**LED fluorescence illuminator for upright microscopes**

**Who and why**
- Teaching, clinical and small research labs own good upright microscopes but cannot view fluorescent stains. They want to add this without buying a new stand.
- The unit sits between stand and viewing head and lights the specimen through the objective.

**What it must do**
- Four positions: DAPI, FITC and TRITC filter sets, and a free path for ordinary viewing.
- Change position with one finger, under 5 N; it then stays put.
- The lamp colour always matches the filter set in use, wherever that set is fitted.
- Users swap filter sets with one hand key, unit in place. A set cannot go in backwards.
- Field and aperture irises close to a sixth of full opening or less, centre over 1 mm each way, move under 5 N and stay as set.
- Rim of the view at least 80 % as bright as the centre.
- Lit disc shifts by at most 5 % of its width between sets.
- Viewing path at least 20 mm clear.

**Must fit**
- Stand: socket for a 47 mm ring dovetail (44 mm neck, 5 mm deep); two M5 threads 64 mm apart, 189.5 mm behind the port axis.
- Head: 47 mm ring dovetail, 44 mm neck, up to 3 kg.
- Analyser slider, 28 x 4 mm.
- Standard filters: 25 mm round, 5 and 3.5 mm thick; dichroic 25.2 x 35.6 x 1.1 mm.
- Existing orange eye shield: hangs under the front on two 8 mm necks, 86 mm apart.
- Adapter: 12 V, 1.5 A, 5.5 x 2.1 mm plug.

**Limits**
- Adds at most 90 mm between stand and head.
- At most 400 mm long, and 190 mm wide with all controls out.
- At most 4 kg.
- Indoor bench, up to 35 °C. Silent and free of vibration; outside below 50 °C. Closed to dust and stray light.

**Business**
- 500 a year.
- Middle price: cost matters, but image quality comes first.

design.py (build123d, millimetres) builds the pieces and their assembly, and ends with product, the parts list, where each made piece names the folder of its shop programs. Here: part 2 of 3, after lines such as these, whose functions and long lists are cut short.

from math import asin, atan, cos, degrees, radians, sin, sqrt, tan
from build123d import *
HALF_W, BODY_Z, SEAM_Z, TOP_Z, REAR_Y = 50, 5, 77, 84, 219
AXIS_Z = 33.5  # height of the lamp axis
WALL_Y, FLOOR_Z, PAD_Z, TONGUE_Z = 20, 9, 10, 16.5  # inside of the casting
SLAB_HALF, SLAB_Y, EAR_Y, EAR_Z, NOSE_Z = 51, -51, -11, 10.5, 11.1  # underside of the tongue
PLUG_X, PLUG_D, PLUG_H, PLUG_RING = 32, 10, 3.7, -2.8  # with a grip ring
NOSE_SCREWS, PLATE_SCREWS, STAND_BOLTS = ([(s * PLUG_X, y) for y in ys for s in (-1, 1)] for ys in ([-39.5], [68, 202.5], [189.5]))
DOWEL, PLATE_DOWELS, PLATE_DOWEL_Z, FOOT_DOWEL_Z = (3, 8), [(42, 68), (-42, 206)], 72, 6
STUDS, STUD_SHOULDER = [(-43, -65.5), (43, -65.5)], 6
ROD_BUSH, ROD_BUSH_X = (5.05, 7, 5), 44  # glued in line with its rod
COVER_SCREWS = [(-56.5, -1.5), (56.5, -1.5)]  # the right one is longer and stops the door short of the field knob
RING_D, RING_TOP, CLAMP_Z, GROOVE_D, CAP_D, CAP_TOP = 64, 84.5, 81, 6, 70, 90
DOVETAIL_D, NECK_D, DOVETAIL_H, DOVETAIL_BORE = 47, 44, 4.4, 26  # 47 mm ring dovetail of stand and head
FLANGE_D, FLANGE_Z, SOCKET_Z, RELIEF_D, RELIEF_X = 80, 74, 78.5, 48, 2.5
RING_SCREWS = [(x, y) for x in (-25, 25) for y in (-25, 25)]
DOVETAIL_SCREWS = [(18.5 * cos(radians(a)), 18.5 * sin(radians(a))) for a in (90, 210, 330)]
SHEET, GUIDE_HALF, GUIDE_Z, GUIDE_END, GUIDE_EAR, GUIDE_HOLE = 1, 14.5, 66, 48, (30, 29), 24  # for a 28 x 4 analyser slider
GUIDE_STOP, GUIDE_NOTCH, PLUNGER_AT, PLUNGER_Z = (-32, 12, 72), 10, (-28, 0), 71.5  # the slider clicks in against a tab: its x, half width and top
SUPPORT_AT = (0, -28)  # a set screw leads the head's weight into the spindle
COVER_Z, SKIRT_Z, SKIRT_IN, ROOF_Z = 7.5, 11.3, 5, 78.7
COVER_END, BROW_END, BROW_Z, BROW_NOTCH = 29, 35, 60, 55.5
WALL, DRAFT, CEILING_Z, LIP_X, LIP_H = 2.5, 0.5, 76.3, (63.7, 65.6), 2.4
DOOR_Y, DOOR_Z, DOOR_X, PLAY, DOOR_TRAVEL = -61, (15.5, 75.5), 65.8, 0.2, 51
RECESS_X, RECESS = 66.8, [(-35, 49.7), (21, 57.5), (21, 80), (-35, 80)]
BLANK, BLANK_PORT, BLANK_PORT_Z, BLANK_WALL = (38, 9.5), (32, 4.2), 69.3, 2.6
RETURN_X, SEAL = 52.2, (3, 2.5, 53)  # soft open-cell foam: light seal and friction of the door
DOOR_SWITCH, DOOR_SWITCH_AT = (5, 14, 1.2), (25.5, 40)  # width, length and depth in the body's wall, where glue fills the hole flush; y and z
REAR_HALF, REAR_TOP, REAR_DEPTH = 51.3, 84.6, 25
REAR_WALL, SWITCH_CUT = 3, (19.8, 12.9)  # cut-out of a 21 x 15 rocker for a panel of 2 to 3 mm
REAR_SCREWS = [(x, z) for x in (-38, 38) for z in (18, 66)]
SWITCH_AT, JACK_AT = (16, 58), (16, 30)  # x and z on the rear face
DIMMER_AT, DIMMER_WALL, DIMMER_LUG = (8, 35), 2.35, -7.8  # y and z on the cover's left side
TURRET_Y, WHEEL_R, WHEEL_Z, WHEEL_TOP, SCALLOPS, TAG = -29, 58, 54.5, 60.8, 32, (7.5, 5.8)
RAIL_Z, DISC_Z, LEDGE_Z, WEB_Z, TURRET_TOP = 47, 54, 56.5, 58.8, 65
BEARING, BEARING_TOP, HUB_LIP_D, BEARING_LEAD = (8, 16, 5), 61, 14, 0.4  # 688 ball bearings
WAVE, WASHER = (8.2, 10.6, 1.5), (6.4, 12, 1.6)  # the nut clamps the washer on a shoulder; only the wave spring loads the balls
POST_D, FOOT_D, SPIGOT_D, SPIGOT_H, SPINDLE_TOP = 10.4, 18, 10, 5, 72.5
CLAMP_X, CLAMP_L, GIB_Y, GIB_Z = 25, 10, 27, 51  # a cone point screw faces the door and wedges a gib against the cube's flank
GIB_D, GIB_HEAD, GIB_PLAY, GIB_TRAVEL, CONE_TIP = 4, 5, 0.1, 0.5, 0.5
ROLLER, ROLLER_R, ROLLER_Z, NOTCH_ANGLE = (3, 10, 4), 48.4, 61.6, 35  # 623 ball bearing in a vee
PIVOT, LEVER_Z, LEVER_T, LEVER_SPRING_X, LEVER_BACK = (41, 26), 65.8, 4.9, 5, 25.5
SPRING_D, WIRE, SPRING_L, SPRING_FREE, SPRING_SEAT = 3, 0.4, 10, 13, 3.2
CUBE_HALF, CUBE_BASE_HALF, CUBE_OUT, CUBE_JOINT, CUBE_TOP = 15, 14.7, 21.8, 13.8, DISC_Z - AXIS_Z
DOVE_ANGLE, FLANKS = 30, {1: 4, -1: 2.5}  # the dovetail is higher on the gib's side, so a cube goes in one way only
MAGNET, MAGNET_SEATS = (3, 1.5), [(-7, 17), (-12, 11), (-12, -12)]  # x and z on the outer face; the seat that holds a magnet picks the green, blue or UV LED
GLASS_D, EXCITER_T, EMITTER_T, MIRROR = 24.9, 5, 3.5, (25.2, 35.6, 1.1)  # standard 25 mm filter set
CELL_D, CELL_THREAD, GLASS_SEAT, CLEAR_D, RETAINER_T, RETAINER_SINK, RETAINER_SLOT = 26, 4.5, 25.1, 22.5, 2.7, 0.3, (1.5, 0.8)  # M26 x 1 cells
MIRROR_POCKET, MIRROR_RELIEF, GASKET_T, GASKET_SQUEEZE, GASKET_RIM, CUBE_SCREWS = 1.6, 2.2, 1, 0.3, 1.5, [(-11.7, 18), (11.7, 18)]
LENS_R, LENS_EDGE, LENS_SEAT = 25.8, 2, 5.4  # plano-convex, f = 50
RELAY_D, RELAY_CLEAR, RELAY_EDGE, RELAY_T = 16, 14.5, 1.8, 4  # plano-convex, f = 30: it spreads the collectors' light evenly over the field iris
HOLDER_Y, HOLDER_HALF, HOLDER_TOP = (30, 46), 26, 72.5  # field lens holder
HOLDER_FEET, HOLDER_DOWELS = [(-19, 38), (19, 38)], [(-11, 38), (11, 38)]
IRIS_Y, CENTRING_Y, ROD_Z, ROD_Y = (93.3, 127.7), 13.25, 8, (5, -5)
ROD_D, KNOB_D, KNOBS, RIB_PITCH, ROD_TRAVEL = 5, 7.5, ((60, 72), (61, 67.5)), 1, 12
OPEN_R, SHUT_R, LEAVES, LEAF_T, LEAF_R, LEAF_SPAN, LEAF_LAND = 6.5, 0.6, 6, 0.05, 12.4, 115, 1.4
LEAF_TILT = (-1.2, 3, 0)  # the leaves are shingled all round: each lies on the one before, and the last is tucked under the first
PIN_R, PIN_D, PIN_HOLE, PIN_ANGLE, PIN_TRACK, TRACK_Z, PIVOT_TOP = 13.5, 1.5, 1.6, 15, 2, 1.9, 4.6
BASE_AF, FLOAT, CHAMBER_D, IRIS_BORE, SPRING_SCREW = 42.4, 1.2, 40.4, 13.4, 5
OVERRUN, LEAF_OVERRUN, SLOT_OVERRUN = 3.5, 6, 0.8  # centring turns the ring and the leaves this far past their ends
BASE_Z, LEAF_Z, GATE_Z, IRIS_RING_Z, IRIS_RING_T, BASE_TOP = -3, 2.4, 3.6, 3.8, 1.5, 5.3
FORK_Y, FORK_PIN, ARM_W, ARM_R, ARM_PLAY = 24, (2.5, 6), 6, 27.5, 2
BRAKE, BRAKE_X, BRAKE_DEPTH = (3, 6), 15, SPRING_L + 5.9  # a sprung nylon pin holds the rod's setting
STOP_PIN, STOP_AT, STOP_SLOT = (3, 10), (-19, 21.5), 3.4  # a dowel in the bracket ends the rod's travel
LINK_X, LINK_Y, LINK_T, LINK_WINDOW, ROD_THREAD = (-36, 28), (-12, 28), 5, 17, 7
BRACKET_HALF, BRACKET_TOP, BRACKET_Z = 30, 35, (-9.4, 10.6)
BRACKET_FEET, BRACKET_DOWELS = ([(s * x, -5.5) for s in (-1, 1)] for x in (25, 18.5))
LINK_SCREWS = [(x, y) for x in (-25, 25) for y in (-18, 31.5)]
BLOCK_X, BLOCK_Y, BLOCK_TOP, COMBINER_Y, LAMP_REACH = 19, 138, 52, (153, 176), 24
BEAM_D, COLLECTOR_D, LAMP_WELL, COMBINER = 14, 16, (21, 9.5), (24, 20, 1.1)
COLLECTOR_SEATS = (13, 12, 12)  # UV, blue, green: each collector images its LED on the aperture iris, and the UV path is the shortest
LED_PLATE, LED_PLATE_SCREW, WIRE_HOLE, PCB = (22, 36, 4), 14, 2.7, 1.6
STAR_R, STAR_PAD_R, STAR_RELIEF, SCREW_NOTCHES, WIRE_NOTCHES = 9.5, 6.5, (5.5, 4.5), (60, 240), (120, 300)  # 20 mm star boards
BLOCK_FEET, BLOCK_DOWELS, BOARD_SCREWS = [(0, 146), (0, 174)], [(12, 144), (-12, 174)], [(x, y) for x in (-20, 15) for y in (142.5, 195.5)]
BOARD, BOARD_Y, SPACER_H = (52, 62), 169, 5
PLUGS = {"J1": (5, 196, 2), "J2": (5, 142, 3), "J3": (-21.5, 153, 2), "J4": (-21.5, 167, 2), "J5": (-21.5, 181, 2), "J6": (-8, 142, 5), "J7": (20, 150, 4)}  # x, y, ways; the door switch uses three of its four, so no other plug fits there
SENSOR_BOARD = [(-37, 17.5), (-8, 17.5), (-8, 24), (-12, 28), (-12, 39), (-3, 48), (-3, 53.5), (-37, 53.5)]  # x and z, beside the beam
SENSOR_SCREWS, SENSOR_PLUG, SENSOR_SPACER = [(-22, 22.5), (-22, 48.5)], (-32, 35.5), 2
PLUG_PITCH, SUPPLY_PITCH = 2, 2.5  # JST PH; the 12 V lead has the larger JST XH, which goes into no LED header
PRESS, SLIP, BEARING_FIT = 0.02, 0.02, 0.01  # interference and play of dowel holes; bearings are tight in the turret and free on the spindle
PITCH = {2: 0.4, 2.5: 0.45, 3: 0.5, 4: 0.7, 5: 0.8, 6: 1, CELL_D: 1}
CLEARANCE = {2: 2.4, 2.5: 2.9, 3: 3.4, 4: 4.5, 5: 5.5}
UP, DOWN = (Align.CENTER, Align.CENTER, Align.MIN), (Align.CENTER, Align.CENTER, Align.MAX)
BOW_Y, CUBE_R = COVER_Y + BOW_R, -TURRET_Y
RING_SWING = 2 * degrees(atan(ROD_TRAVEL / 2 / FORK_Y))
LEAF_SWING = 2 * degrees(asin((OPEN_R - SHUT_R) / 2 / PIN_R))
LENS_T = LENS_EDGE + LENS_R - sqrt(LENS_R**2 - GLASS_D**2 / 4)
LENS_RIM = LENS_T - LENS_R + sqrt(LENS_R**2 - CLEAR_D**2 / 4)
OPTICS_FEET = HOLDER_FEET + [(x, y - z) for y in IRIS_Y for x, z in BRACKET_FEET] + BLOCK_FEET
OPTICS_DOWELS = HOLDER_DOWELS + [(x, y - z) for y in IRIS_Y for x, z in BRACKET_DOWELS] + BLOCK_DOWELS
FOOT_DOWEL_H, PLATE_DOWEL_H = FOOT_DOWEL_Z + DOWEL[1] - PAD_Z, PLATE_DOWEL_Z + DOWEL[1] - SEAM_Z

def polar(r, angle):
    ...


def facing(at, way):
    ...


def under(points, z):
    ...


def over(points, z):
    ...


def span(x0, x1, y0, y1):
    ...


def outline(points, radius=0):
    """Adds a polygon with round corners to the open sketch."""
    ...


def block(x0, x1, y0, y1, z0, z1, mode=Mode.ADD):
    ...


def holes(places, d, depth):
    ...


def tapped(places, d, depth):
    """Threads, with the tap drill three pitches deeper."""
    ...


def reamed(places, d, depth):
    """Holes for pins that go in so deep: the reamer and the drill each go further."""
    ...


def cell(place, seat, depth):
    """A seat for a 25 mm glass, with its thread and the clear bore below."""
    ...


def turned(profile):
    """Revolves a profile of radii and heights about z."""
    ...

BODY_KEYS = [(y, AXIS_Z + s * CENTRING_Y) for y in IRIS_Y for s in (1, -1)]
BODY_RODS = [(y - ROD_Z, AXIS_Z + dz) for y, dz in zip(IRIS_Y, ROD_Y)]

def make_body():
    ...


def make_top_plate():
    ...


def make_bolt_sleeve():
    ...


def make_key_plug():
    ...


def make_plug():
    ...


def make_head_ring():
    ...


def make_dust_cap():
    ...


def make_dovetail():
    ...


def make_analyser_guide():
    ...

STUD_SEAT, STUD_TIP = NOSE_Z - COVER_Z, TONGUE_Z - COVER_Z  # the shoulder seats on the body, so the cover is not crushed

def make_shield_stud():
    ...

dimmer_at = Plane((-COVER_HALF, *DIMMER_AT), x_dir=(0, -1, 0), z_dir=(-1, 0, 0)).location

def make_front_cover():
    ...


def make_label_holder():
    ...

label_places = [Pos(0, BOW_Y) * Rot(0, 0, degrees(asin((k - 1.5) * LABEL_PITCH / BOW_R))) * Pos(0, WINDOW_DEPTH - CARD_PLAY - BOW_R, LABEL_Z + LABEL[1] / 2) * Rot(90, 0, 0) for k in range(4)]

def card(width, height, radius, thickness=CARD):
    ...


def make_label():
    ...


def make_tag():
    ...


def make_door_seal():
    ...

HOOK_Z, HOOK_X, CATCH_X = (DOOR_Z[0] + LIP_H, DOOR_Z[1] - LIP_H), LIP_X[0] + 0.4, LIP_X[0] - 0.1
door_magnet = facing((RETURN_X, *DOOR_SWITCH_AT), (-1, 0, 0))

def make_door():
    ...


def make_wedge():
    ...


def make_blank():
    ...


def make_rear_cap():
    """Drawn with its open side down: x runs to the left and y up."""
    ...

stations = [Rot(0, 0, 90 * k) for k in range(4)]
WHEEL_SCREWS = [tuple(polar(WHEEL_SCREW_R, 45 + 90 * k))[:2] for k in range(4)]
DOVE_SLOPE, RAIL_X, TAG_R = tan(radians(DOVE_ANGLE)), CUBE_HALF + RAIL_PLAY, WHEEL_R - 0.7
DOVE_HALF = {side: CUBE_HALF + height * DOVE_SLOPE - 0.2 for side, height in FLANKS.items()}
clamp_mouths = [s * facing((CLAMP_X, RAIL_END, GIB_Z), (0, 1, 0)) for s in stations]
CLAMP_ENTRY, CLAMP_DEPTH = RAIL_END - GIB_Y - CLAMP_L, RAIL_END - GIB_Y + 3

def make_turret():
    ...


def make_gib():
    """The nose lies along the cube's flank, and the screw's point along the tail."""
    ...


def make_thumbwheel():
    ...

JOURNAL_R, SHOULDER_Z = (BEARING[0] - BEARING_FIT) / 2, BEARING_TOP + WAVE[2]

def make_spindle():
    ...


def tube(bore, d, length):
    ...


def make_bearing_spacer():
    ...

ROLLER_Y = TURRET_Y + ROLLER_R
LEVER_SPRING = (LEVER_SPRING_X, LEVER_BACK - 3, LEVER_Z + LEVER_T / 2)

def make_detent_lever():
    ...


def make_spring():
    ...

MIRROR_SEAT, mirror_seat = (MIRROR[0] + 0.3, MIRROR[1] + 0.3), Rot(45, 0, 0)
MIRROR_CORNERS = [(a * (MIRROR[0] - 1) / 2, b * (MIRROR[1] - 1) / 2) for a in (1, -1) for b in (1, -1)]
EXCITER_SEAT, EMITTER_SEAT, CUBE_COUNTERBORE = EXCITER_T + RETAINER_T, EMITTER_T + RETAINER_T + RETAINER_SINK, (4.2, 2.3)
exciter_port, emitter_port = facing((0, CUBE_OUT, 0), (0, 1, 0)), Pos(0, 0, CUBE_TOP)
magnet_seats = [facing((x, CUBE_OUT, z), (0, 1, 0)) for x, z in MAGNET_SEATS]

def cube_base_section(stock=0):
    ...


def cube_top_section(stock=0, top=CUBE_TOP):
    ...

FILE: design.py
def cube_plan(right, left):
    """The corners are cut back to clear the neighbouring cubes and the cover."""
    back = CUBE_R - CUBE_HALF - 0.5
    right, left = ([(back, -CUBE_HALF), (half, half - back - CUBE_HALF), (half, CUBE_OUT - half + back), (back, CUBE_OUT)] for half in (right, left))
    return right + [(-x, y) for x, y in reversed(left)]


def make_cube_base():
    with BuildPart() as part:
        with BuildSketch(Plane.YZ):
            outline(cube_base_section())
        extrude(amount=CUBE_BASE_HALF, both=True)
        cell(exciter_port, EXCITER_SEAT, CUBE_OUT + 12)
        holes(under([(0, 0)], -CUBE_HALF), CLEAR_D, 30)
        holes(magnet_seats[1:], MAGNET[0] + 0.1, MAGNET[1])
        tapped(over(CUBE_SCREWS, CUBE_JOINT), 2, 4.8)
    return part.part


def make_cube_top():
    with BuildPart() as part:
        with BuildSketch(Plane.YZ):
            outline(cube_top_section())
        extrude(amount=30, both=True)
        with BuildSketch():
            outline(cube_plan(*DOVE_HALF.values()))
        extrude(amount=30, both=True, mode=Mode.INTERSECT)
        with BuildSketch(Plane.XZ):
            right, left = ([(s * CUBE_HALF, -CUBE_HALF), (s * CUBE_HALF, CUBE_TOP - h), (s * (CUBE_HALF + h * DOVE_SLOPE), CUBE_TOP)] for s, h in FLANKS.items())
            outline(right + left[::-1])
        extrude(amount=30, both=True, mode=Mode.INTERSECT)
        with BuildSketch(Plane(mirror_seat).offset(MIRROR[2])):
            Rectangle(*MIRROR_SEAT)
            with Locations(*MIRROR_CORNERS):
                Circle(MIRROR_RELIEF / 2)
        extrude(amount=-MIRROR_POCKET - 1, mode=Mode.SUBTRACT)
        cell(emitter_port, EMITTER_SEAT, 40)
        holes(magnet_seats[:1], MAGNET[0] + 0.1, MAGNET[1])
        holes(over(CUBE_SCREWS, CUBE_TOP), *CUBE_COUNTERBORE)
        holes(over(CUBE_SCREWS, CUBE_TOP), CLEARANCE[2], 10)
    return part.part


def make_mirror_gasket():
    with BuildPart() as part:
        with BuildSketch():
            Rectangle(*MIRROR[:2])
            RectangleRounded(MIRROR[0] - 2 * GASKET_RIM, MIRROR[1] - 2 * GASKET_RIM, 8, mode=Mode.SUBTRACT)
        extrude(amount=GASKET_T)
    return part.part


def make_retainer():
    with BuildPart() as part:
        add(tube(CLEAR_D, CELL_D, RETAINER_T))
        with Locations((0, 0, RETAINER_T)):
            Box(CELL_D + 2, *RETAINER_SLOT, align=DOWN, mode=Mode.SUBTRACT)
    return part.part


holder_port = facing((0, HOLDER_Y[1], AXIS_Z), (0, 1, 0))


def make_lens_holder():
    front, back = HOLDER_Y
    with BuildPart() as part:
        block(-HOLDER_HALF, HOLDER_HALF, front, back, PAD_Z, HOLDER_TOP)
        cell(holder_port, LENS_SEAT, 20)
        holes([facing((LEVER_SPRING_X, back, LEVER_SPRING[2]), (0, 1, 0))], 4, back - front)  # for the detent's spring and the screw behind it
        tapped(under(HOLDER_FEET, PAD_Z), 3, 8)
        holes(under(HOLDER_DOWELS, PAD_Z), DOWEL[0] + SLIP, FOOT_DOWEL_H + 2)
        tapped([facing((x, front, z), (0, -1, 0)) for x, z in SENSOR_SCREWS], 3, 6)
    return part.part


# ---------------------------------------------------------------- irises

LINK_Z = ROD_Z - LINK_T / 2
LINK_WAY = (LINK_Y[0], LINK_Y[1] + 0.1, LINK_Z - 0.05)
LEAF_PIVOT, SLOT_OPEN = polar(PIN_R, 0), polar(PIN_R, -PIN_ANGLE)
SLOT_SHUT = LEAF_PIVOT + (polar(PIN_R, -PIN_ANGLE - RING_SWING) - LEAF_PIVOT).rotate(Axis.Z, LEAF_SWING)
SPRING_ROOM = span(-BRACKET_HALF, SPRING_SCREW + SPRING_L - BRACKET_HALF, -SPRING_SEAT, SPRING_SEAT)
STOP_Z = BRACKET_Z[1] - 0.3 - STOP_PIN[1]
RING_TRACK, BASE_TRACK = ((a - OVERRUN, a + RING_SWING + OVERRUN) for a in (0, -PIN_ANGLE - RING_SWING))
bracket_port = Pos(0, 0, BRACKET_Z[0]) * Rot(180, 0, 0)


def make_iris_leaf():
    """Drawn open. The ring's pin runs from SLOT_OPEN to SLOT_SHUT and swings the leaf clockwise."""
    beyond = (SLOT_SHUT - SLOT_OPEN).normalized() * SLOT_OVERRUN
    start, end = SLOT_OPEN - beyond, SLOT_SHUT + beyond
    with BuildPart() as part:
        with BuildSketch():
            with Locations(LEAF_PIVOT - LEAF_PIVOT.rotate(Axis.Z, -LEAF_OVERRUN)):
                Circle(LEAF_R)
            Polygon((0, 0), polar(40, -LEAF_SPAN), polar(40, -LEAF_SPAN / 2), polar(40, 0), align=None, mode=Mode.INTERSECT)
            Circle(OPEN_R, mode=Mode.SUBTRACT)
            Polygon(LEAF_PIVOT, polar(LEAF_R - 2, -PIN_ANGLE), polar(LEAF_R - 1.5, 2 - PIN_ANGLE - RING_SWING), end, align=None)
            with Locations((LEAF_PIVOT + end) / 2):
                SlotCenterPoint((0, 0), (end - LEAF_PIVOT) / 2, 2 * LEAF_LAND)
            with Locations((start + end) / 2):
                SlotCenterPoint((0, 0), (end - start) / 2, PIN_HOLE, mode=Mode.SUBTRACT)
            with Locations(LEAF_PIVOT):
                Circle(PIN_HOLE / 2, mode=Mode.SUBTRACT)
        extrude(amount=LEAF_T, dir=(0, 0, 1))
    return part.part


def octagon(across, radius):
    outline([polar(across / 2 / cos(radians(22.5)), 22.5 + 45 * k) for k in range(8)], radius)


def arm_sweep(play, reach):
    """The corners of the room that the ring's arm swings in."""
    left = [Vector(-ARM_W / 2 - play, y).rotate(Axis.Z, RING_SWING / 2) for y in (reach, 10)]
    return left + [Vector(-p.X, p.Y) for p in reversed(left)]


def pin_tracks(z, angles):
    """The pins of base and ring run in arcs of the other, so that no leaf can slip off."""
    with BuildSketch(Plane.XY.offset(z)) as tracks:
        with PolarLocations(0, LEAVES):
            SlotArc(Edge.make_circle(PIN_R, Plane.XY, *angles), PIN_TRACK)
    extrude(tracks.sketch, IRIS_RING_T, dir=(0, 0, 1), mode=Mode.SUBTRACT)


def make_iris_base():
    with BuildPart() as part:
        with BuildSketch(Plane.XY.offset(BASE_Z)):
            octagon(BASE_AF, 3)
        extrude(amount=BASE_TOP - BASE_Z)
        holes([Pos(0, 0, BASE_TOP)], CHAMBER_D, BASE_TOP - LEAF_Z)
        with BuildSketch(Plane.XY.offset(GATE_Z)):
            outline(arm_sweep(ARM_PLAY, 25))
        extrude(amount=5, dir=(0, 0, 1), mode=Mode.SUBTRACT)
        with Locations((0, 0, LEAF_Z)), PolarLocations(PIN_R, LEAVES):
            Cylinder(PIN_D / 2, PIVOT_TOP - LEAF_Z, align=UP)
        pin_tracks(TRACK_Z, BASE_TRACK)
        holes([Pos(0, 0, LEAF_Z)], IRIS_BORE, 10)
        with BuildSketch(Plane.XY.offset(BASE_Z)):
            outline(SPRING_ROOM, SPRING_SEAT / 2)
        extrude(amount=SPRING_SEAT / 2 - BASE_Z, mode=Mode.SUBTRACT)
    return part.part


def make_iris_ring():
    with BuildPart() as part:
        with BuildSketch():
            Circle(CHAMBER_D / 2 - 0.05)
            with Locations(Rot(0, 0, RING_SWING / 2)):
                Rectangle(ARM_W, ARM_R, align=(Align.CENTER, Align.MIN))
            with Locations(Rot(0, 0, RING_SWING / 2) * Pos(0, ARM_R)):
                SlotCenterToCenter(2 * (ARM_R - FORK_Y + FLOAT + 0.1), FORK_PIN[0] + 0.1, rotation=90, mode=Mode.SUBTRACT)
            Circle(OPEN_R + 1, mode=Mode.SUBTRACT)
        extrude(amount=IRIS_RING_T)
        pin_tracks(0, RING_TRACK)
        with PolarLocations(PIN_R, LEAVES, -PIN_ANGLE):
            Cylinder(PIN_D / 2, IRIS_RING_Z - TRACK_Z - 0.05, align=DOWN)
    return part.part

def make_iris_link():
    with BuildPart() as part:
        with BuildSketch(Plane.XY.offset(LINK_Z)):
            outline(span(*LINK_X, *LINK_Y), 2)
            with Locations((-ROD_TRAVEL / 2, 0)):
                SlotCenterToCenter(ROD_TRAVEL, LINK_WINDOW, mode=Mode.SUBTRACT)
            with Locations((STOP_AT[0] - ROD_TRAVEL / 2, STOP_AT[1])):
                SlotOverall(ROD_TRAVEL + STOP_PIN[0], STOP_SLOT, mode=Mode.SUBTRACT)
        extrude(amount=LINK_T)
        holes([Pos(-ROD_TRAVEL / 2, FORK_Y, LINK_Z + LINK_T)], FORK_PIN[0] - PRESS, LINK_T)
        holes([facing((BRAKE_X, LINK_Y[1], ROD_Z), (0, 1, 0))], SPRING_SEAT, BRAKE_DEPTH)
        tapped([facing((LINK_X[1], y, ROD_Z), (1, 0, 0)) for y in ROD_Y], 3, ROD_THREAD + 1)
    return part.part


def make_iris_bracket():
    with BuildPart() as part:
        block(-BRACKET_HALF, BRACKET_HALF, PAD_Z - AXIS_Z, BRACKET_TOP, *BRACKET_Z)
        block(-BRACKET_HALF, BRACKET_HALF, *LINK_WAY, BRACKET_Z[1], Mode.SUBTRACT)
        with BuildSketch(Plane.XY.offset(BASE_Z)):
            octagon(BASE_AF + 2 * FLOAT, 3.5)
            outline(span(-12.5, 12.5, 0, ARM_R + 2), 3.5)
        extrude(amount=20, mode=Mode.SUBTRACT)
        holes([bracket_port], RELAY_D + 0.1, LENS_SEAT)  # only the aperture iris has a lens here
        holes([bracket_port], RELAY_CLEAR, 10)
        reamed([Pos(*STOP_AT, LINK_WAY[2])], STOP_PIN[0] - PRESS, LINK_WAY[2] - STOP_Z)
        holes([facing((x, PAD_Z - AXIS_Z, z), (0, -1, 0)) for x, z in BRACKET_DOWELS], DOWEL[0] + SLIP, FOOT_DOWEL_H + 2)
        holes([facing((BRACKET_HALF, s * CENTRING_Y, 0), (1, 0, 0)) for s in (1, -1)] + [facing((-BRACKET_HALF, 0, 0), (-1, 0, 0))], 4, 16)
        tapped([facing((x, PAD_Z - AXIS_Z, z), (0, -1, 0)) for x, z in BRACKET_FEET], 3, 8)
        tapped(over(LINK_SCREWS, BRACKET_Z[1]), 3, 6)
    return part.part

def make_link_cover():
    with BuildPart() as part:
        with BuildSketch():
            outline(span(-BRACKET_HALF, BRACKET_HALF, PAD_Z - AXIS_Z + 1, BRACKET_TOP + 1), 2)
            Circle(LINK_WINDOW / 2, mode=Mode.SUBTRACT)
        extrude(amount=SHEET)
        holes(over(LINK_SCREWS, SHEET), CLEARANCE[3], SHEET)
    return part.part


def rod_profile(knob):
    """From the shoulder on the link at z = 0 to the end of the knob."""
    start, end = (x - LINK_X[1] for x in knob)
    return [(0, -ROD_THREAD), (1.1, -ROD_THREAD), (1.5, 0.4 - ROD_THREAD), (1.5, -1.4), (1.1, -1), (1.1, 0), (ROD_D / 2, 0), (ROD_D / 2, start),
            (KNOB_D / 2 - 0.5, start), (KNOB_D / 2, start + 0.5), (KNOB_D / 2, end - 0.5), (KNOB_D / 2 - 0.5, end), (0, end)]


def rod_grooves(knob):
    return [knob[0] - LINK_X[1] + (k + 1) * RIB_PITCH for k in range(int((knob[1] - knob[0]) / RIB_PITCH) - 2)]


def rod(knob):
    with BuildPart() as part:
        turned(rod_profile(knob))
        with BuildSketch(Plane.XZ):
            with Locations(*[(KNOB_D / 2 - 0.5, z) for z in rod_grooves(knob)]):
                Rectangle(1, RIB_PITCH / 2, align=Align.MIN)
        revolve(axis=Axis.Z, mode=Mode.SUBTRACT)
    return part.part


def make_field_rod():
    return rod(KNOBS[0])


def make_aperture_rod():
    return rod(KNOBS[1])


# ---------------------------------------------------------------- lamps and boards

lamp_ports = [Plane((-LAMP_REACH, y, AXIS_Z), x_dir=(0, -1, 0), z_dir=(-1, 0, 0)).location for y in COMBINER_Y]
lamp_ports.append(Plane((0, COMBINER_Y[1] + LAMP_REACH, AXIS_Z), x_dir=(-1, 0, 0), z_dir=(0, 1, 0)).location)
combiner_seats = [Pos(0, y, AXIS_Z - COMBINER[1] / 2) * Rot(0, 0, -45) for y in COMBINER_Y]
lamp_screws = [port * Pos(0, s * LED_PLATE_SCREW) for port in lamp_ports for s in (1, -1)]
STAR_SCREWS, STAR_WIRES = ([tuple(polar(STAR_R, angle))[:2] for angle in notches] for notches in (SCREW_NOTCHES, WIRE_NOTCHES))


def make_lamp_block():
    with BuildPart() as part:
        block(-LAMP_REACH, BLOCK_X, BLOCK_Y, COMBINER_Y[1] + LAMP_REACH, PAD_Z, BLOCK_TOP)
        with BuildSketch(*combiner_seats):
            outline(span(-COMBINER[0] / 2 - 3.5, COMBINER[0] / 2 + 3.5, -5.5, COMBINER[2] + 0.05), 3.2)
        extrude(amount=BLOCK_TOP, mode=Mode.SUBTRACT)
        holes(lamp_ports, *LAMP_WELL)
        holes([port * at for port in lamp_ports for at in over(STAR_SCREWS, 0)], *STAR_RELIEF)
        for port, seat in zip(lamp_ports, COLLECTOR_SEATS):
            holes([port], COLLECTOR_D + 0.1, seat)
        holes(lamp_ports[:2], BEAM_D - 0.5, LAMP_REACH)
        holes(lamp_ports[2:], BEAM_D, 70)
        tapped(lamp_screws + over(BOARD_SCREWS, BLOCK_TOP), 3, 6.5)
        tapped(under(BLOCK_FEET, PAD_Z), 3, 8)
        reamed(under(BLOCK_DOWELS, PAD_Z), DOWEL[0] + SLIP, FOOT_DOWEL_H)
    return part.part


def make_led_plate():
    with BuildPart() as part:
        add(card(*LED_PLATE[:2], 2, LED_PLATE[2]))
        for places, d in (([(0, LED_PLATE_SCREW), (0, -LED_PLATE_SCREW)], CLEARANCE[3]), (STAR_SCREWS, 2.5), (STAR_WIRES, WIRE_HOLE)):
            holes(under(places, 0), d, LED_PLATE[2])
    return part.part


def board(corners, screws):
    with BuildPart() as part:
        with BuildSketch():
            outline(corners)
        extrude(amount=PCB)
        holes(over(screws, PCB), 3.2, PCB)
    return part.part


DRIVER_PLAN = (span(-BOARD[0] / 2, BOARD[0] / 2, BOARD_Y - BOARD[1] / 2, BOARD_Y + BOARD[1] / 2), BOARD_SCREWS)


def make_driver_board():
    return board(*DRIVER_PLAN)


def make_sensor_board():
    return board(SENSOR_BOARD, SENSOR_SCREWS)


# ---------------------------------------------------------------- bought parts

def screw(d, length, head, socket):
    """A shank below z = 0 and a head profile above it, with a hexagon socket."""
    tip = 0.12 * d
    with BuildPart() as part:
        turned([(0, -length), (d / 2 - tip, -length), (d / 2, tip - length), *head, (0, head[-1][1])])
        with BuildSketch(Plane.XY.offset(head[-1][1])):
            RegularPolygon(socket / 2, 6, major_radius=False)
        extrude(amount=-0.4 * d, mode=Mode.SUBTRACT)
    return part.part


def button_screw(d, length):
    return screw(d, length, [(d / 2, 0), (0.95 * d, 0), (0.95 * d, 0.1 * d), (0.75 * d, 0.38 * d), (0.4 * d, 0.55 * d)], 0.62 * d)


def sunk_screw(d, length):
    return screw(d, length, [(d / 2, -0.62 * d), (1.12 * d, 0)], 0.62 * d)


def cap_screw(d, length):
    return screw(d, length, [(d / 2, 0), (0.95 * d, 0), (0.95 * d, d)], 0.75 * d)


def set_screw(length):
    return screw(4, length, [(2, 0)], 2)


def cone_screw(length):
    with BuildPart() as part:
        add(set_screw(length))
        with BuildSketch(Plane.XZ):
            outline([(CONE_TIP, -length), (CONE_TIP + 2, -length), (CONE_TIP + 2, 2 - length)])
        revolve(axis=Axis.Z, mode=Mode.SUBTRACT)
    return part.part


def ball_plunger():
    with BuildPart() as part:
        add(set_screw(9).moved(Pos(0, 0, 9)))
        with Locations((0, 0, 0.45)):
            Sphere(1.25)
    return part.part


def shoulder_screw():
    return screw(3, 5, [(1.5, 0), (1.98, 0), (1.98, 5), (3.5, 5), (3.5, 7.5)], 2)


def nut(d, across, height, collar=0):
    with BuildPart() as part:
        with BuildSketch():
            RegularPolygon(across / 2, 6, major_radius=False)
        extrude(amount=height)
        Cylinder(across / 2 - 0.3, height + collar, align=UP)
        holes([Pos(0, 0, height + collar)], d, height + collar)
    return part.part


def solid_of(profile):
    with BuildPart() as part:
        turned(profile)
    return part.part


def disc(d, height):
    return solid_of(span(0, d / 2, 0, height))


def lens(d, edge, dome, thickness):
    """Flat below, with a dome of that diameter above its edge."""
    with BuildPart() as part:
        Cylinder(d / 2, edge, align=UP)
        with BuildSketch(Plane.XZ):
            with BuildLine():
                Polyline((0, thickness), (0, edge), (dome / 2, edge))
                TangentArc((0, thickness), (dome / 2, edge), tangent=(1, 0))
            make_face()
        revolve(axis=Axis.Z)
    return part.part


def bearing_rings():
    bore, d, width = BEARING
    with BuildPart() as inner:
        add(tube(bore, WAVE[1], width))
        with Locations((0, 0, width / 2)):
            Torus((bore + d) / 4, 1.03, mode=Mode.SUBTRACT)
    with BuildPart() as outer:
        add(tube(WAVE[1] + 0.1, d, width))
        with Locations((0, 0, width / 2)):
            Torus((bore + d) / 4, 1)
    return inner.part, outer.part


def led_star():
    with BuildPart() as part:
        Cylinder(10, PCB, align=UP)
        with PolarLocations(STAR_R, 6):
            Cylinder(1.6, PCB, align=UP, mode=Mode.SUBTRACT)
        block(-1.75, 1.75, -1.75, 1.75, PCB, PCB + 0.6)
        with Locations((0, 0, PCB + 0.6)):
            Sphere(1.5)
    return part.part


def dimmer_body():
    with BuildPart() as part:
        turned([(0, -9), (8, -9), (8, 0), (3.5, 0), (3.5, 7), (3, 7), (3, -2), (0, -2)])
        for x in (-5, 0, 5):
            block(x - 1, x + 1, 5, 14, -3, -2.4)
        block(DIMMER_LUG - 0.6, DIMMER_LUG + 0.6, -1.2, 1.2, -1, 2.3)
    return part.part


def dimmer_shaft():
    with BuildPart() as part:
        turned(span(0, 2.98, -2, 17))
        block(1.5, 3, -3, 3, 9, 17, Mode.SUBTRACT)
    return part.part


def dimmer_knob():
    with BuildPart() as part:
        turned([(0, 19), (7, 19), (8, 18), (9, 4), (7, 4), (7, 9), (0, 9)])
        with PolarLocations(9.2, 16), Locations((0, 0, 7)):
            Cylinder(1.2, 12, align=UP, mode=Mode.SUBTRACT)
        add(dimmer_shaft(), mode=Mode.SUBTRACT)
    return part.part


def rocker_switch():
    with BuildPart() as part:
        Box(19, 12.7, 11, align=DOWN)
        Box(21, 15, 2, align=UP)
        with BuildSketch(Plane.XZ):
            outline([(-8.3, 2), (8.3, 2), (8.3, 5.1), (-8.3, 3)])
        extrude(amount=5, both=True)
        with BuildSketch(Plane.XZ):  # snap wings
            for s in (1, -1):
                outline([(s * 9.5, 0), (s * 9.85, 0), (s * 9.85, -REAR_WALL), (s * 10.4, -REAR_WALL), (s * 9.5, -8)])
        extrude(amount=2.5, both=True)
        for x in (-3.5, 3.5):
            block(x - 0.4, x + 0.4, -2.4, 2.4, -17.1, -11)
    return part.part


def jack():
    return solid_of([(0, -13), (3.25, -13), (3.25, -8), (4, -8), (4, 0), (5, 0), (5, 2), (2.85, 2), (2.85, -7), (1, -7), (1, 0), (0, 0)])


# ---------------------------------------------------------------- assembly

turret_at = Pos(0, TURRET_Y)
cubes = [turret_at * s * Pos(0, CUBE_R, AXIS_Z) for s in stations[1:]]
irises = [Pos(0, y, AXIS_Z) * Rot(90, 0, 0) for y in IRIS_Y]
leaves = [iris * Rot(0, 0, 360 * k / LEAVES) * Pos(0, 0, LEAF_Z + 0.1) for iris in irises for k in range(LEAVES)]
shingled = Pos(LEAF_PIVOT) * Rot(*LEAF_TILT) * Pos(-LEAF_PIVOT)
lens_at = holder_port * Pos(0, 0, LENS_RIM - LENS_SEAT) * Rot(180, 0, 0)  # it has its focus on the field iris
sensor_at = Plane.XZ.offset(SENSOR_SPACER - HOLDER_Y[0]).location
side = Plane.YZ.location
rear = Plane((0, REAR_Y, 0), x_dir=(-1, 0, 0), z_dir=(0, 1, 0)).location
switch_at, jack_at = (rear * Pos(-x, z, REAR_DEPTH) for x, z in (SWITCH_AT, JACK_AT))
pot_at = dimmer_at * Pos(0, 0, -DIMMER_WALL)
BOARD_Z = BLOCK_TOP + SPACER_H
CENTRING_TIP = BASE_AF / sqrt(2) - (CENTRING_Y - 1.52)

if __name__ == "__main__":
    plug, stud, label, tag, spring = make_plug(), make_shield_stud(), make_label(), make_tag(), make_spring()
    cube_base, cube_top, gasket, retainer = make_cube_base(), make_cube_top(), make_mirror_gasket(), make_retainer()
    bracket, iris_base, iris_ring, leaf, link, link_cover = make_iris_bracket(), make_iris_base(), make_iris_ring(), make_iris_leaf(), make_iris_link(), make_link_cover()
    led_plate, led, collector, sleeve, gib = make_led_plate(), led_star(), lens(COLLECTOR_D, 1.5, BEAM_D - 1, 5.5), make_bolt_sleeve(), make_gib()
    exciter, emitter, dichroic = disc(GLASS_D, EXCITER_T), disc(GLASS_D, EMITTER_T), Box(*MIRROR, align=UP)
    combiner = Box(COMBINER[0], COMBINER[2], COMBINER[1], align=(Align.CENTER, Align.MIN, Align.MIN))
    inner_race, outer_race = bearing_rings()
    star_screw, m2x8, m3x6, m3x8, m4x12 = cap_screw(2.5, 5), cap_screw(2, 8), button_screw(3, 6), button_screw(3, 8), button_screw(4, 12)
    m3x12, foot_screw, stop_pin, rod_bush = button_screw(3, 12), sunk_screw(3, 12), disc(*STOP_PIN), tube(*ROD_BUSH)
    set5, set10, set20, magnet, fork_pin, brake = set_screw(SPRING_SCREW), set_screw(10), set_screw(20), disc(*MAGNET), disc(*FORK_PIN), disc(*BRAKE)
    wheel_screw, wheel_washer, cube_clamp, dowel = button_screw(2.5, 8), tube(2.7, 6, 0.5), cone_screw(CLAMP_L), disc(*DOWEL)
    insert, spacer, sensor_spacer, bush = solid_of(span(1.5, 2, -3, 0)), tube(3.2, 6, SPACER_H), tube(3.2, 6, SENSOR_SPACER), tube(1.5, 3, LED_PLATE[2] + 1)
    along_x, along_y = Rot(0, 90, 0), Rot(-90, 0, 0)
    key_plug, door_switch = make_key_plug(), disc(*DOOR_SWITCH[:2])
    races = [turret_at * Pos(0, 0, z) for z in (RAIL_Z, BEARING_TOP - BEARING[2])]
    glass_ports = [(cube * port, RETAINER_T + sink) for cube in cubes for port, sink in ((exciter_port, 0), (emitter_port, RETAINER_SINK))] + [(holder_port, LENS_SEAT - LENS_RIM)]

    assembly = Compound(children=[
        Location() * make_body(),  # Body-1
        *[at * sleeve for at in over(STAND_BOLTS, FLOOR_Z)],  # Bolt sleeve
        *[at * dowel for at in over(OPTICS_DOWELS, FOOT_DOWEL_Z) + over(PLATE_DOWELS, PLATE_DOWEL_Z)],  # Dowel
        Location() * make_top_plate(),  # Top plate-1
        *[at * plug for at in over(NOSE_SCREWS + PLATE_SCREWS + STAND_BOLTS, TOP_Z)],  # Plug
        *[at * m4x12 for at in over(PLATE_SCREWS, TOP_Z - PLUG_H)],  # Plate screw
        Location() * make_head_ring(),  # Head ring-1
        Location() * make_analyser_guide(),  # Analyser guide-1
        *[at * m3x8 for at in under(RING_SCREWS, FLANGE_Z - SHEET)],  # Ring screw
        Pos(NECK_D / 2 + 19.8, 0, CLAMP_Z) * along_x * cone_screw(20),  # Head clamp-1
        Pos(*SUPPORT_AT, SPINDLE_TOP + 10) * set10,  # Support screw-1
        Pos(*PLUNGER_AT, PLUNGER_Z) * ball_plunger(),  # Analyser click-1
        Location() * make_dust_cap(),  # Dust cap-1
        Location() * make_dovetail(),  # Dovetail-1
        *[at * foot_screw for at in under(DOVETAIL_SCREWS, 0)],  # Dovetail screw
        *[at * foot_screw for at in under(OPTICS_FEET, BODY_Z)],  # Foot screw
        Location() * make_front_cover(),  # Front cover-1
        *[at * insert for at in over(NOSE_SCREWS, ROOF_Z)],  # Insert
        *[at * m3x6 for at in over(NOSE_SCREWS, TOP_Z - PLUG_H)],  # Nose screw

        under(COVER_SCREWS, COVER_Z)[0] * sunk_screw(3, 8),  # Cover screw-1
        under(COVER_SCREWS, COVER_Z)[1] * sunk_screw(3, 16),  # Door stop screw-1
        *[at * stud for at in over(STUDS, COVER_Z)],  # Shield stud
        Location() * make_label_holder(),  # Label holder-1
        *[at * label for at in label_places],  # Label
        Location() * make_door(),  # Door-1
        Pos(RECESS_X, 0, 0) * side * make_wedge(),  # Wedge-1
        Pos(DOOR_X, 0, BLANK_PORT_Z) * side * make_blank(),  # Blank-1
        Pos(RETURN_X - SEAL[0], COVER_END - 0.5 - WALL / 2, sum(HOOK_Z) / 2) * side * make_door_seal(),  # Door seal-1
        door_magnet * Pos(0, 0, -MAGNET[1]) * magnet,  # Door magnet-1
        facing((HALF_W, *DOOR_SWITCH_AT), (1, 0, 0)) * Pos(0, 0, -sum(DOOR_SWITCH[1:])) * door_switch,  # Door switch-1
        turret_at * make_spindle(),  # Spindle-1
        under([(0, TURRET_Y)], BODY_Z)[0] * sunk_screw(5, 16),  # Spindle screw-1
        turret_at * Pos(0, 0, BEARING_TOP) * tube(*WAVE),  # Wave spring-1
        turret_at * Pos(0, 0, SHOULDER_Z) * tube(*WASHER),  # Spindle washer-1
        turret_at * Pos(0, 0, SHOULDER_Z + WASHER[2]) * nut(6, 10, 5.2, 1.8),  # Spindle nut-1
        *[at * inner_race for at in races],  # Inner race
        *[at * outer_race for at in races],  # Outer race
        turret_at * Pos(0, 0, RAIL_Z + BEARING[2]) * make_bearing_spacer(),  # Bearing spacer-1
        turret_at * make_turret(),  # Turret-1
        turret_at * make_thumbwheel(),  # Thumbwheel-1
        *[turret_at * at * wheel_washer for at in over(WHEEL_SCREWS, WEB_Z)],  # Wheel washer

        *[turret_at * at * wheel_screw for at in over(WHEEL_SCREWS, WEB_Z + 0.5)],  # Wheel screw
        *[turret_at * s * Pos(0, -TAG_R, WHEEL_Z) * Rot(89, 0, 0) * Pos(0, TAG[1] / 2) * tag for s in stations],  # Tag
        *[turret_at * s * Pos(0, GIB_Y, GIB_Z) * along_x * gib for s in stations],  # Gib
        *[turret_at * mouth * Pos(0, 0, -CLAMP_ENTRY) * cube_clamp for mouth in clamp_mouths],  # Cube clamp
        *[cube * cube_base for cube in cubes],  # Cube base
        *[cube * cube_top for cube in cubes],  # Cube top
        *[cube * mirror_seat * dichroic for cube in cubes],  # Dichroic
        *[cube * mirror_seat * Pos(0, 0, -GASKET_T) * gasket for cube in cubes],  # Mirror gasket
        *[cube * seat * Pos(0, 0, -MAGNET[1]) * magnet for cube, seat in zip(cubes, magnet_seats)],  # Magnet
        *[cube * at * m2x8 for cube in cubes for at in over(CUBE_SCREWS, CUBE_TOP - CUBE_COUNTERBORE[1])],  # Cube screw
        *[cube * exciter_port * Pos(0, 0, -EXCITER_SEAT) * exciter for cube in cubes],  # Exciter
        *[cube * emitter_port * Pos(0, 0, -EMITTER_SEAT) * emitter for cube in cubes],  # Emitter
        *[port * Pos(0, 0, -depth) * retainer for port, depth in glass_ports],  # Retainer
        Location() * make_detent_lever(),  # Detent lever-1
        Pos(*PIVOT, LEVER_Z) * shoulder_screw(),  # Lever screw-1
        Pos(0, ROLLER_Y, ROLLER_Z) * disc(ROLLER[0], 8),  # Roller pin-1
        Pos(0, ROLLER_Y, ROLLER_Z) * tube(ROLLER[0], 5.2, ROLLER[2]),  # Roller hub-1
        Pos(0, ROLLER_Y, ROLLER_Z) * tube(5.3, *ROLLER[1:]),  # Roller-1
        Pos(LEVER_SPRING) * along_y * spring,  # Spring-1
        Pos(LEVER_SPRING) * along_y * Pos(0, 0, SPRING_L + 10) * set10,  # Detent screw-1
        Location() * make_lens_holder(),  # Lens holder-1
        lens_at * lens(GLASS_D, LENS_EDGE, GLASS_D, LENS_T),  # Lens-1
        irises[1] * bracket_port * Pos(0, 0, -LENS_SEAT) * lens(RELAY_D, RELAY_EDGE, RELAY_D, RELAY_T),  # Relay lens-1
        *[sensor_at * at * sensor_spacer for at in over(SENSOR_SCREWS, -SENSOR_SPACER)],  # Sensor spacer
        sensor_at * make_sensor_board(),  # Sensor board-1
        *[sensor_at * at * m3x8 for at in over(SENSOR_SCREWS, PCB)],  # Sensor screw
        *[iris * bracket for iris in irises],  # Iris bracket
        *[iris * iris_base for iris in irises],  # Iris base
        *[at * shingled * leaf for at in leaves],  # Iris leaf
        *[iris * Pos(0, 0, IRIS_RING_Z) * iris_ring for iris in irises],  # Iris ring
        *[iris * link for iris in irises],  # Iris link
        *[iris * Pos(-ROD_TRAVEL / 2, FORK_Y, IRIS_RING_Z + 0.1) * fork_pin for iris in irises],  # Fork pin
        *[iris * Pos(*STOP_AT, STOP_Z) * stop_pin for iris in irises],  # Stop pin
        *[iris * Pos(BRAKE_X, LINK_Y[1] - BRAKE_DEPTH + SPRING_L, ROD_Z) * along_y * brake for iris in irises],  # Friction pin
        *[iris * Pos(BRAKE_X, LINK_Y[1] - BRAKE_DEPTH, ROD_Z) * along_y * spring for iris in irises],  # Spring
        *[iris * Pos(SPRING_SCREW - BRACKET_HALF, 0, 0) * along_x * spring for iris in irises],  # Spring
        *[iris * Pos(-BRACKET_HALF, 0, 0) * Rot(0, -90, 0) * set5 for iris in irises],  # Spring screw
        *[iris * Pos(CENTRING_TIP + 20, s * CENTRING_Y, 0) * along_x * set20 for iris in irises for s in (1, -1)],  # Centring screw
        *[iris * Pos(0, 0, BRACKET_Z[1]) * link_cover for iris in irises],  # Link cover
        *[iris * at * m3x6 for iris in irises for at in over(LINK_SCREWS, BRACKET_Z[1] + SHEET)],  # Link screw
        *[Pos(ROD_BUSH_X, y, z) * along_x * rod_bush for y, z in BODY_RODS],  # Rod bush
        *[facing((HALF_W, y, z), (1, 0, 0)) * key_plug for y, z in BODY_KEYS],  # Key plug
        irises[0] * Pos(LINK_X[1], ROD_Y[0], ROD_Z) * along_x * make_field_rod(),  # Field rod-1
        irises[1] * Pos(LINK_X[1], ROD_Y[1], ROD_Z) * along_x * make_aperture_rod(),  # Aperture rod-1
        Location() * make_lamp_block(),  # Lamp block-1
        *[at * combiner for at in combiner_seats],  # Combiner
        *[port * Pos(0, 0, 1.5 - seat) * Rot(180, 0, 0) * collector for port, seat in zip(lamp_ports, COLLECTOR_SEATS)],  # Collector
        *[port * led_plate for port in lamp_ports],  # LED plate
        *[port * Rot(180, 0, 0) * led for port in lamp_ports],  # LED
        *[port * at * star_screw for port in lamp_ports for at in under(STAR_SCREWS, -PCB)],  # Star screw
        *[port * at * bush for port in lamp_ports for at in over(STAR_WIRES, 0)],  # Wire bush
        *[at * Pos(0, 0, LED_PLATE[2]) * m3x8 for at in lamp_screws],  # Lamp screw
        *[at * spacer for at in over(BOARD_SCREWS, BLOCK_TOP)],  # Board spacer
        Pos(0, 0, BOARD_Z) * make_driver_board(),  # Driver board-1
        *[at * m3x12 for at in over(BOARD_SCREWS, BOARD_Z + PCB)],  # Board screw
        rear * make_rear_cap(),  # Rear cap-1
        *[rear * at * m3x8 for at in over(REAR_SCREWS, WALL)],  # Rear screw
        switch_at * rocker_switch(),  # Switch-1
        jack_at * jack(),  # Jack-1
        jack_at * Pos(0, 0, -REAR_WALL - 4) * nut(8, 13, 4),  # Jack nut-1
        pot_at * dimmer_body(),  # Dimmer-1
        dimmer_at * nut(7, 10, 2),  # Dimmer nut-1
        pot_at * dimmer_shaft(),  # Dimmer shaft-1
        pot_at * dimmer_knob(),  # Dimmer knob-1
    ])

    def copies(name, *numbers):
        return [f"{name}-{n}" for n in numbers]

    def first(name, count):
        return copies(name, *range(1, count + 1))

    def put(names, way, travel=30):
        return {"put": names, "from": way, "travel": travel}

    def at(place, *point):
        return tuple((place * Pos(*point)).position)

    def way(place, *direction):
        return tuple((place * Pos(*direction)).position - place.position)

    def made(folder, material, finish, **more):
        return {"folder": folder, "material": material, "finish": finish, **more}

    def thread(d, pitch, start, end, male=False):
        return {"male": male, "d": d, "pitch": pitch, "from": start, "to": end}

    def cell_thread(port):
        return [thread(CELL_D, PITCH[CELL_D], at(port, 0, 0, 0), at(port, 0, 0, -CELL_THREAD))]

    def glass(name, finish="clear"):
        return {"bought": name, "material": "glass", "finish": finish}

    def pad(name, pin):
        """Where a wire meets the driver board."""
        x, y, ways = PLUGS[name]
        step = (pin - (ways + 1) / 2) * (SUPPLY_PITCH if name == "J1" else PLUG_PITCH)
        return (x, y + step, BOARD_Z + PCB) if x < -20 else (x + step, y, BOARD_Z + PCB)

    def wire(colour, *points):
        return {"d": 1.2, "finish": f"{colour} plastic", "through": [["frame", point, direction] for point, direction in points]}

    X, Y, Z, LEFT, FRONT, BELOW = (1, 0, 0), (0, 1, 0), (0, 0, 1), (-1, 0, 0), (0, -1, 0), (0, 0, -1)
    ALU, PROFILE, BLACK, PALE, ANODISED, GLOW = "aluminium 6061-T6", "aluminium 6063-T6", "#383837 plastic", "#dcd6e2 paint", "black anodised aluminium", "#e2f3cd plastic"
    IRISES = list(enumerate(zip(("field", "aperture"), ("Field rod-1", "Aperture rod-1"), irises), 1))

    def cube_steps(n, cube):
        return [put([f"Cube top-{n}"], Z), *[put([f"{name}-{n}"], way(cube * mirror_seat, *BELOW)) for name in ("Dichroic", "Mirror gasket", "Cube base")],
                put(copies("Cube screw", 2 * n - 1, 2 * n), Z), put([f"Exciter-{n}"], way(cube, *Y)), put([f"Retainer-{2 * n - 1}"], way(cube, *Y)),
                put([f"Emitter-{n}"], Z), put([f"Retainer-{2 * n}"], Z), put([f"Magnet-{n}"], way(cube, *Y))]

    def iris_steps(n):
        link_steps = [put([f"Iris link-{n}"], Z), put([f"Fork pin-{n}"], Y), put([f"Spring-{n + 1}"], Z), put([f"Friction pin-{n}"], Z)]
        return [put([f"Iris bracket-{n}"], Z), put([f"Stop pin-{n}"], FRONT), *[put(["Relay lens-1"], Y)] * (n == 2), put([f"Iris base-{n}"], FRONT),
                *[put([f"Iris leaf-{LEAVES * (n - 1) + k + 1}"], FRONT) for k in range(LEAVES)], put([f"Iris ring-{n}"], FRONT),
                put(copies("Centring screw", 2 * n - 1, 2 * n), X), put([f"Spring-{n + 3}"], LEFT), put([f"Spring screw-{n}"], LEFT),
                {"group": f"link {n}", "steps": link_steps}, put([f"@link {n}"], FRONT), put([f"Link cover-{n}"], FRONT), put(copies("Link screw", *range(4 * n - 3, 4 * n + 1)), FRONT)]

    def lamp_steps(n, port):
        out = way(port, *Z)
        star = [put([f"LED plate-{n}"], out), put(copies("Wire bush", 2 * n - 1, 2 * n), out),
                put([f"LED-{n}"], way(port, *BELOW)), put(copies("Star screw", 2 * n - 1, 2 * n), way(port, *BELOW))]
        return [put([f"Collector-{n}"], out), {"group": f"star {n}", "steps": star}, put([f"@star {n}"], out), put(copies("Lamp screw", 2 * n - 1, 2 * n), out)]

    product = {
        "name": "LED epi-fluorescence illuminator",
        "yearly": 500,
        "part_of": "upright microscope",
        "pieces": {
            "Body": made("body", "aluminium A356", PALE, inside="black paint", threads=[thread(3, 0.5, (x, y, NOSE_Z), (x, y, TONGUE_Z)) for x, y in STUDS]),
            "Bolt sleeve": made("bolt_sleeve", ALU, "aluminium"),
            "Top plate": made("top_plate", ALU, PALE),
            "Plug": made("plug", "TPE", "#dfdae8 plastic"),
            "Key plug": made("key_plug", "TPE", "#dfdae8 plastic"),
            "Head ring": made("head_ring", ALU, ANODISED),
            "Analyser guide": made("analyser_guide", "aluminium 5052-H32", ANODISED),
            "Dust cap": made("dust_cap", "ABS", BLACK),
            "Dovetail": made("dovetail", ALU, ANODISED),
            "Front cover": made("front_cover", "ABS", BLACK),
            "Shield stud": made("shield_stud", "stainless steel 303", "stainless steel", threads=[thread(3, 0.5, (0, 0, STUD_SEAT + 1), (0, 0, STUD_TIP), True)]),
            "Label holder": made("label_holder", "acrylic", "clear"),
            "Label": made("label", "PET", GLOW),
            "Tag": made("tag", "PET", GLOW),
            "Door": made("door", "ABS", BLACK),
            "Wedge": made("wedge", "ABS", "#41709a plastic"),
            "Blank": made("blank", "TPE", BLACK),
            "Door seal": made("door_seal", "foam", "black foam"),
            "Rear cap": made("rear_cap", "ABS", BLACK),
            "Spindle": made("spindle", "stainless steel 303", "stainless steel"),
            "Bearing spacer": made("bearing_spacer", ALU, "aluminium"),
            "Turret": made("turret", ALU, ANODISED),
            "Gib": made("gib", "brass C360", "brass"),
            "Thumbwheel": made("thumbwheel", "ABS", BLACK),
            "Cube base": made("cube_base", PROFILE, ANODISED, threads=cell_thread(exciter_port)),
            "Cube top": made("cube_top", PROFILE, ANODISED, threads=cell_thread(emitter_port)),
            "Mirror gasket": made("mirror_gasket", "foam", "black foam"),
            "Retainer": made("retainer", ALU, ANODISED, threads=[thread(CELL_D, PITCH[CELL_D], (0, 0, 0), (0, 0, RETAINER_T), True)]),
            "Detent lever": made("detent_lever", "brass C360", "brass"),
            "Spring": made("spring", "stainless steel 304", "stainless steel"),

            "Lens holder": made("lens_holder", ALU, ANODISED, threads=cell_thread(holder_port)),
            "Iris bracket": made("iris_bracket", ALU, ANODISED),
            "Iris base": made("iris_base", ALU, ANODISED),
            "Iris leaf": made("iris_leaf", "stainless spring steel 301", "blackened steel"),
            "Iris ring": made("iris_ring", "brass C360", "brass"),
            "Iris link": made("iris_link", "brass C360", "brass", threads=[thread(3, 0.5, (LINK_X[1], y, ROD_Z), (LINK_X[1] - ROD_THREAD - 1, y, ROD_Z)) for y in ROD_Y]),
            "Link cover": made("link_cover", "aluminium 5052-H32", ANODISED),
            "Field rod": made("field_rod", "free-cutting steel 11SMnPb30", "blackened steel", threads=[thread(3, 0.5, (0, 0, -1), (0, 0, -ROD_THREAD), True)]),
            "Aperture rod": made("aperture_rod", "free-cutting steel 11SMnPb30", "blackened steel", threads=[thread(3, 0.5, (0, 0, -1), (0, 0, -ROD_THREAD), True)]),
            "Lamp block": made("lamp_block", ALU, ANODISED),
            "LED plate": made("led_plate", ALU, "aluminium"),
            "Driver board": made("driver_board", "FR4", "green"),
            "Sensor board": made("sensor_board", "FR4", "black"),
            **{name: {"bought": size} for name, size in {
                "Plate screw": "ISO7380 M4x12", "Ring screw": "ISO7380 M3x8", "Lamp screw": "ISO7380 M3x8", "Rear screw": "ISO7380 M3x8",
                "Nose screw": "ISO7380 M3x6", "Sensor screw": "ISO7380 M3x8", "Link screw": "ISO7380 M3x6", "Board screw": "ISO7380 M3x12",
                "Dovetail screw": "ISO10642 M3x12", "Foot screw": "ISO10642 M3x12", "Cover screw": "ISO10642 M3x8", "Door stop screw": "ISO10642 M3x16", "Spindle screw": "ISO10642 M5x16",
                "Wheel screw": "ISO7380 M2.5x8", "Wheel washer": "ISO7089 M2.5", "Spindle washer": "ISO7089 M6", "Cube screw": "ISO4762 M2x8", "Star screw": "ISO4762 M2.5x5",
                "Support screw": "ISO4026 M4x10", "Detent screw": "ISO4026 M4x10", "Spring screw": "ISO4026 M4x5", "Centring screw": "ISO4026 M4x20",
                "Spindle nut": "ISO7040 M6", "Jack nut": "ISO4035 M8x1", "Insert": "INSERT M3x3", "Dowel": "ISO2338 3x8", "Roller pin": "ISO2338 3x8", "Fork pin": "ISO2338 2.5x6", "Stop pin": "ISO2338 3x10",
                "Inner race": "BEARING 688", "Outer race": "BEARING 688", "Roller hub": "BEARING 623", "Roller": "BEARING 623",
                "Magnet": "MAGNET 3x1.5", "Door magnet": "MAGNET 3x1.5", "Switch": "SWITCH rocker", "Jack": "JACK 5.5x2.1"}.items()},
            **{name: {"bought": f"cone point set screw ISO 4027 M4x{length}", "material": "steel", "finish": "blackened steel", "threads": [thread(4, 0.7, (0, 0, 0), (0, 0, 1.5 - length), True)]}
               for name, length in (("Head clamp", 20), ("Cube clamp", CLAMP_L))},
            "Analyser click": {"bought": "ball plunger M4 x 9, 5 N, with nylon patch", "material": "stainless steel", "finish": "stainless steel", "threads": [thread(4, 0.7, (0, 0, 9), (0, 0, 0), True)]},
            "Wave spring": {"bought": "crest-to-crest wave spring 8.2 x 10.6, free length 3.5, 40 N at 1.5", "material": "stainless steel", "finish": "stainless steel"},
            "Friction pin": {"bought": "nylon dowel pin 3 x 6", "material": "PA6", "finish": "white plastic"},
            "Sensor spacer": {"bought": "nylon spacer 3.2 x 6 x 2", "material": "PA6", "finish": "black plastic"},
            "Lever screw": {"bought": "shoulder screw 4 x 5, M3", "material": "stainless steel", "finish": "stainless steel", "threads": [thread(3, 0.5, (0, 0, 0), (0, 0, -5), True)]},
            "Board spacer": {"bought": "nylon spacer 3.2 x 6 x 5", "material": "PA6", "finish": "white plastic"},
            "Wire bush": {"bought": "silicone sleeve 1.5 x 3 x 5", "material": "silicone", "finish": "black rubber"},
            "Rod bush": {"bought": "nylon plain bush 5 x 7 x 5", "material": "PA6", "finish": "black plastic"},
            "Door switch": {"bought": "omnipolar Hall switch 5 V, open drain, on by 6 mT and off by 2 mT, potted in a 5 x 14 nylon sleeve with leads", "material": "PA6", "finish": "black plastic"},
            "Exciter": glass("excitation filter 25 x 5 (one each of 360-390, 460-495 and 528-553 nm)"),
            "Emitter": glass("emission filter 25 x 3.5 (one each of 435-485, 510-550 and 578-633 nm)"),
            "Dichroic": glass("dichroic mirror 25.2 x 35.6 x 1.1 (one each of 415, 505 and 565 nm)"),
            "Combiner": glass("long-pass dichroic plate 24 x 20 x 1.1 (one each of 415 and 505 nm)"),
            "Lens": glass("plano-convex lens 25 mm, f 50"),
            "Relay lens": glass("plano-convex lens 16 mm, f 30"),
            "Collector": glass("aspheric collector lens 16 mm, f 10"),
            "LED": {"bought": "power LED 3 W 700 mA on 20 mm star board (one each of 365, 470 and 540 nm)", "material": "aluminium", "finish": "white"},
            "Dimmer": {"bought": "potentiometer 16 mm 1k linear", "material": "steel", "finish": "zinc steel", "grams": 7, "threads": [thread(7, 0.75, (0, 0, 0), (0, 0, 7), True)]},
            "Dimmer shaft": {"bought": "potentiometer 16 mm 1k linear", "material": "aluminium", "finish": "aluminium"},
            "Dimmer nut": {"bought": "panel nut M7 x 0.75", "material": "steel", "finish": "zinc steel", "threads": [thread(7, 0.75, (0, 0, 0), (0, 0, 2))]},

            "Dimmer knob": {"bought": "push-on knob 18 mm for a 6 mm flatted shaft", "material": "ABS", "finish": BLACK},
        },
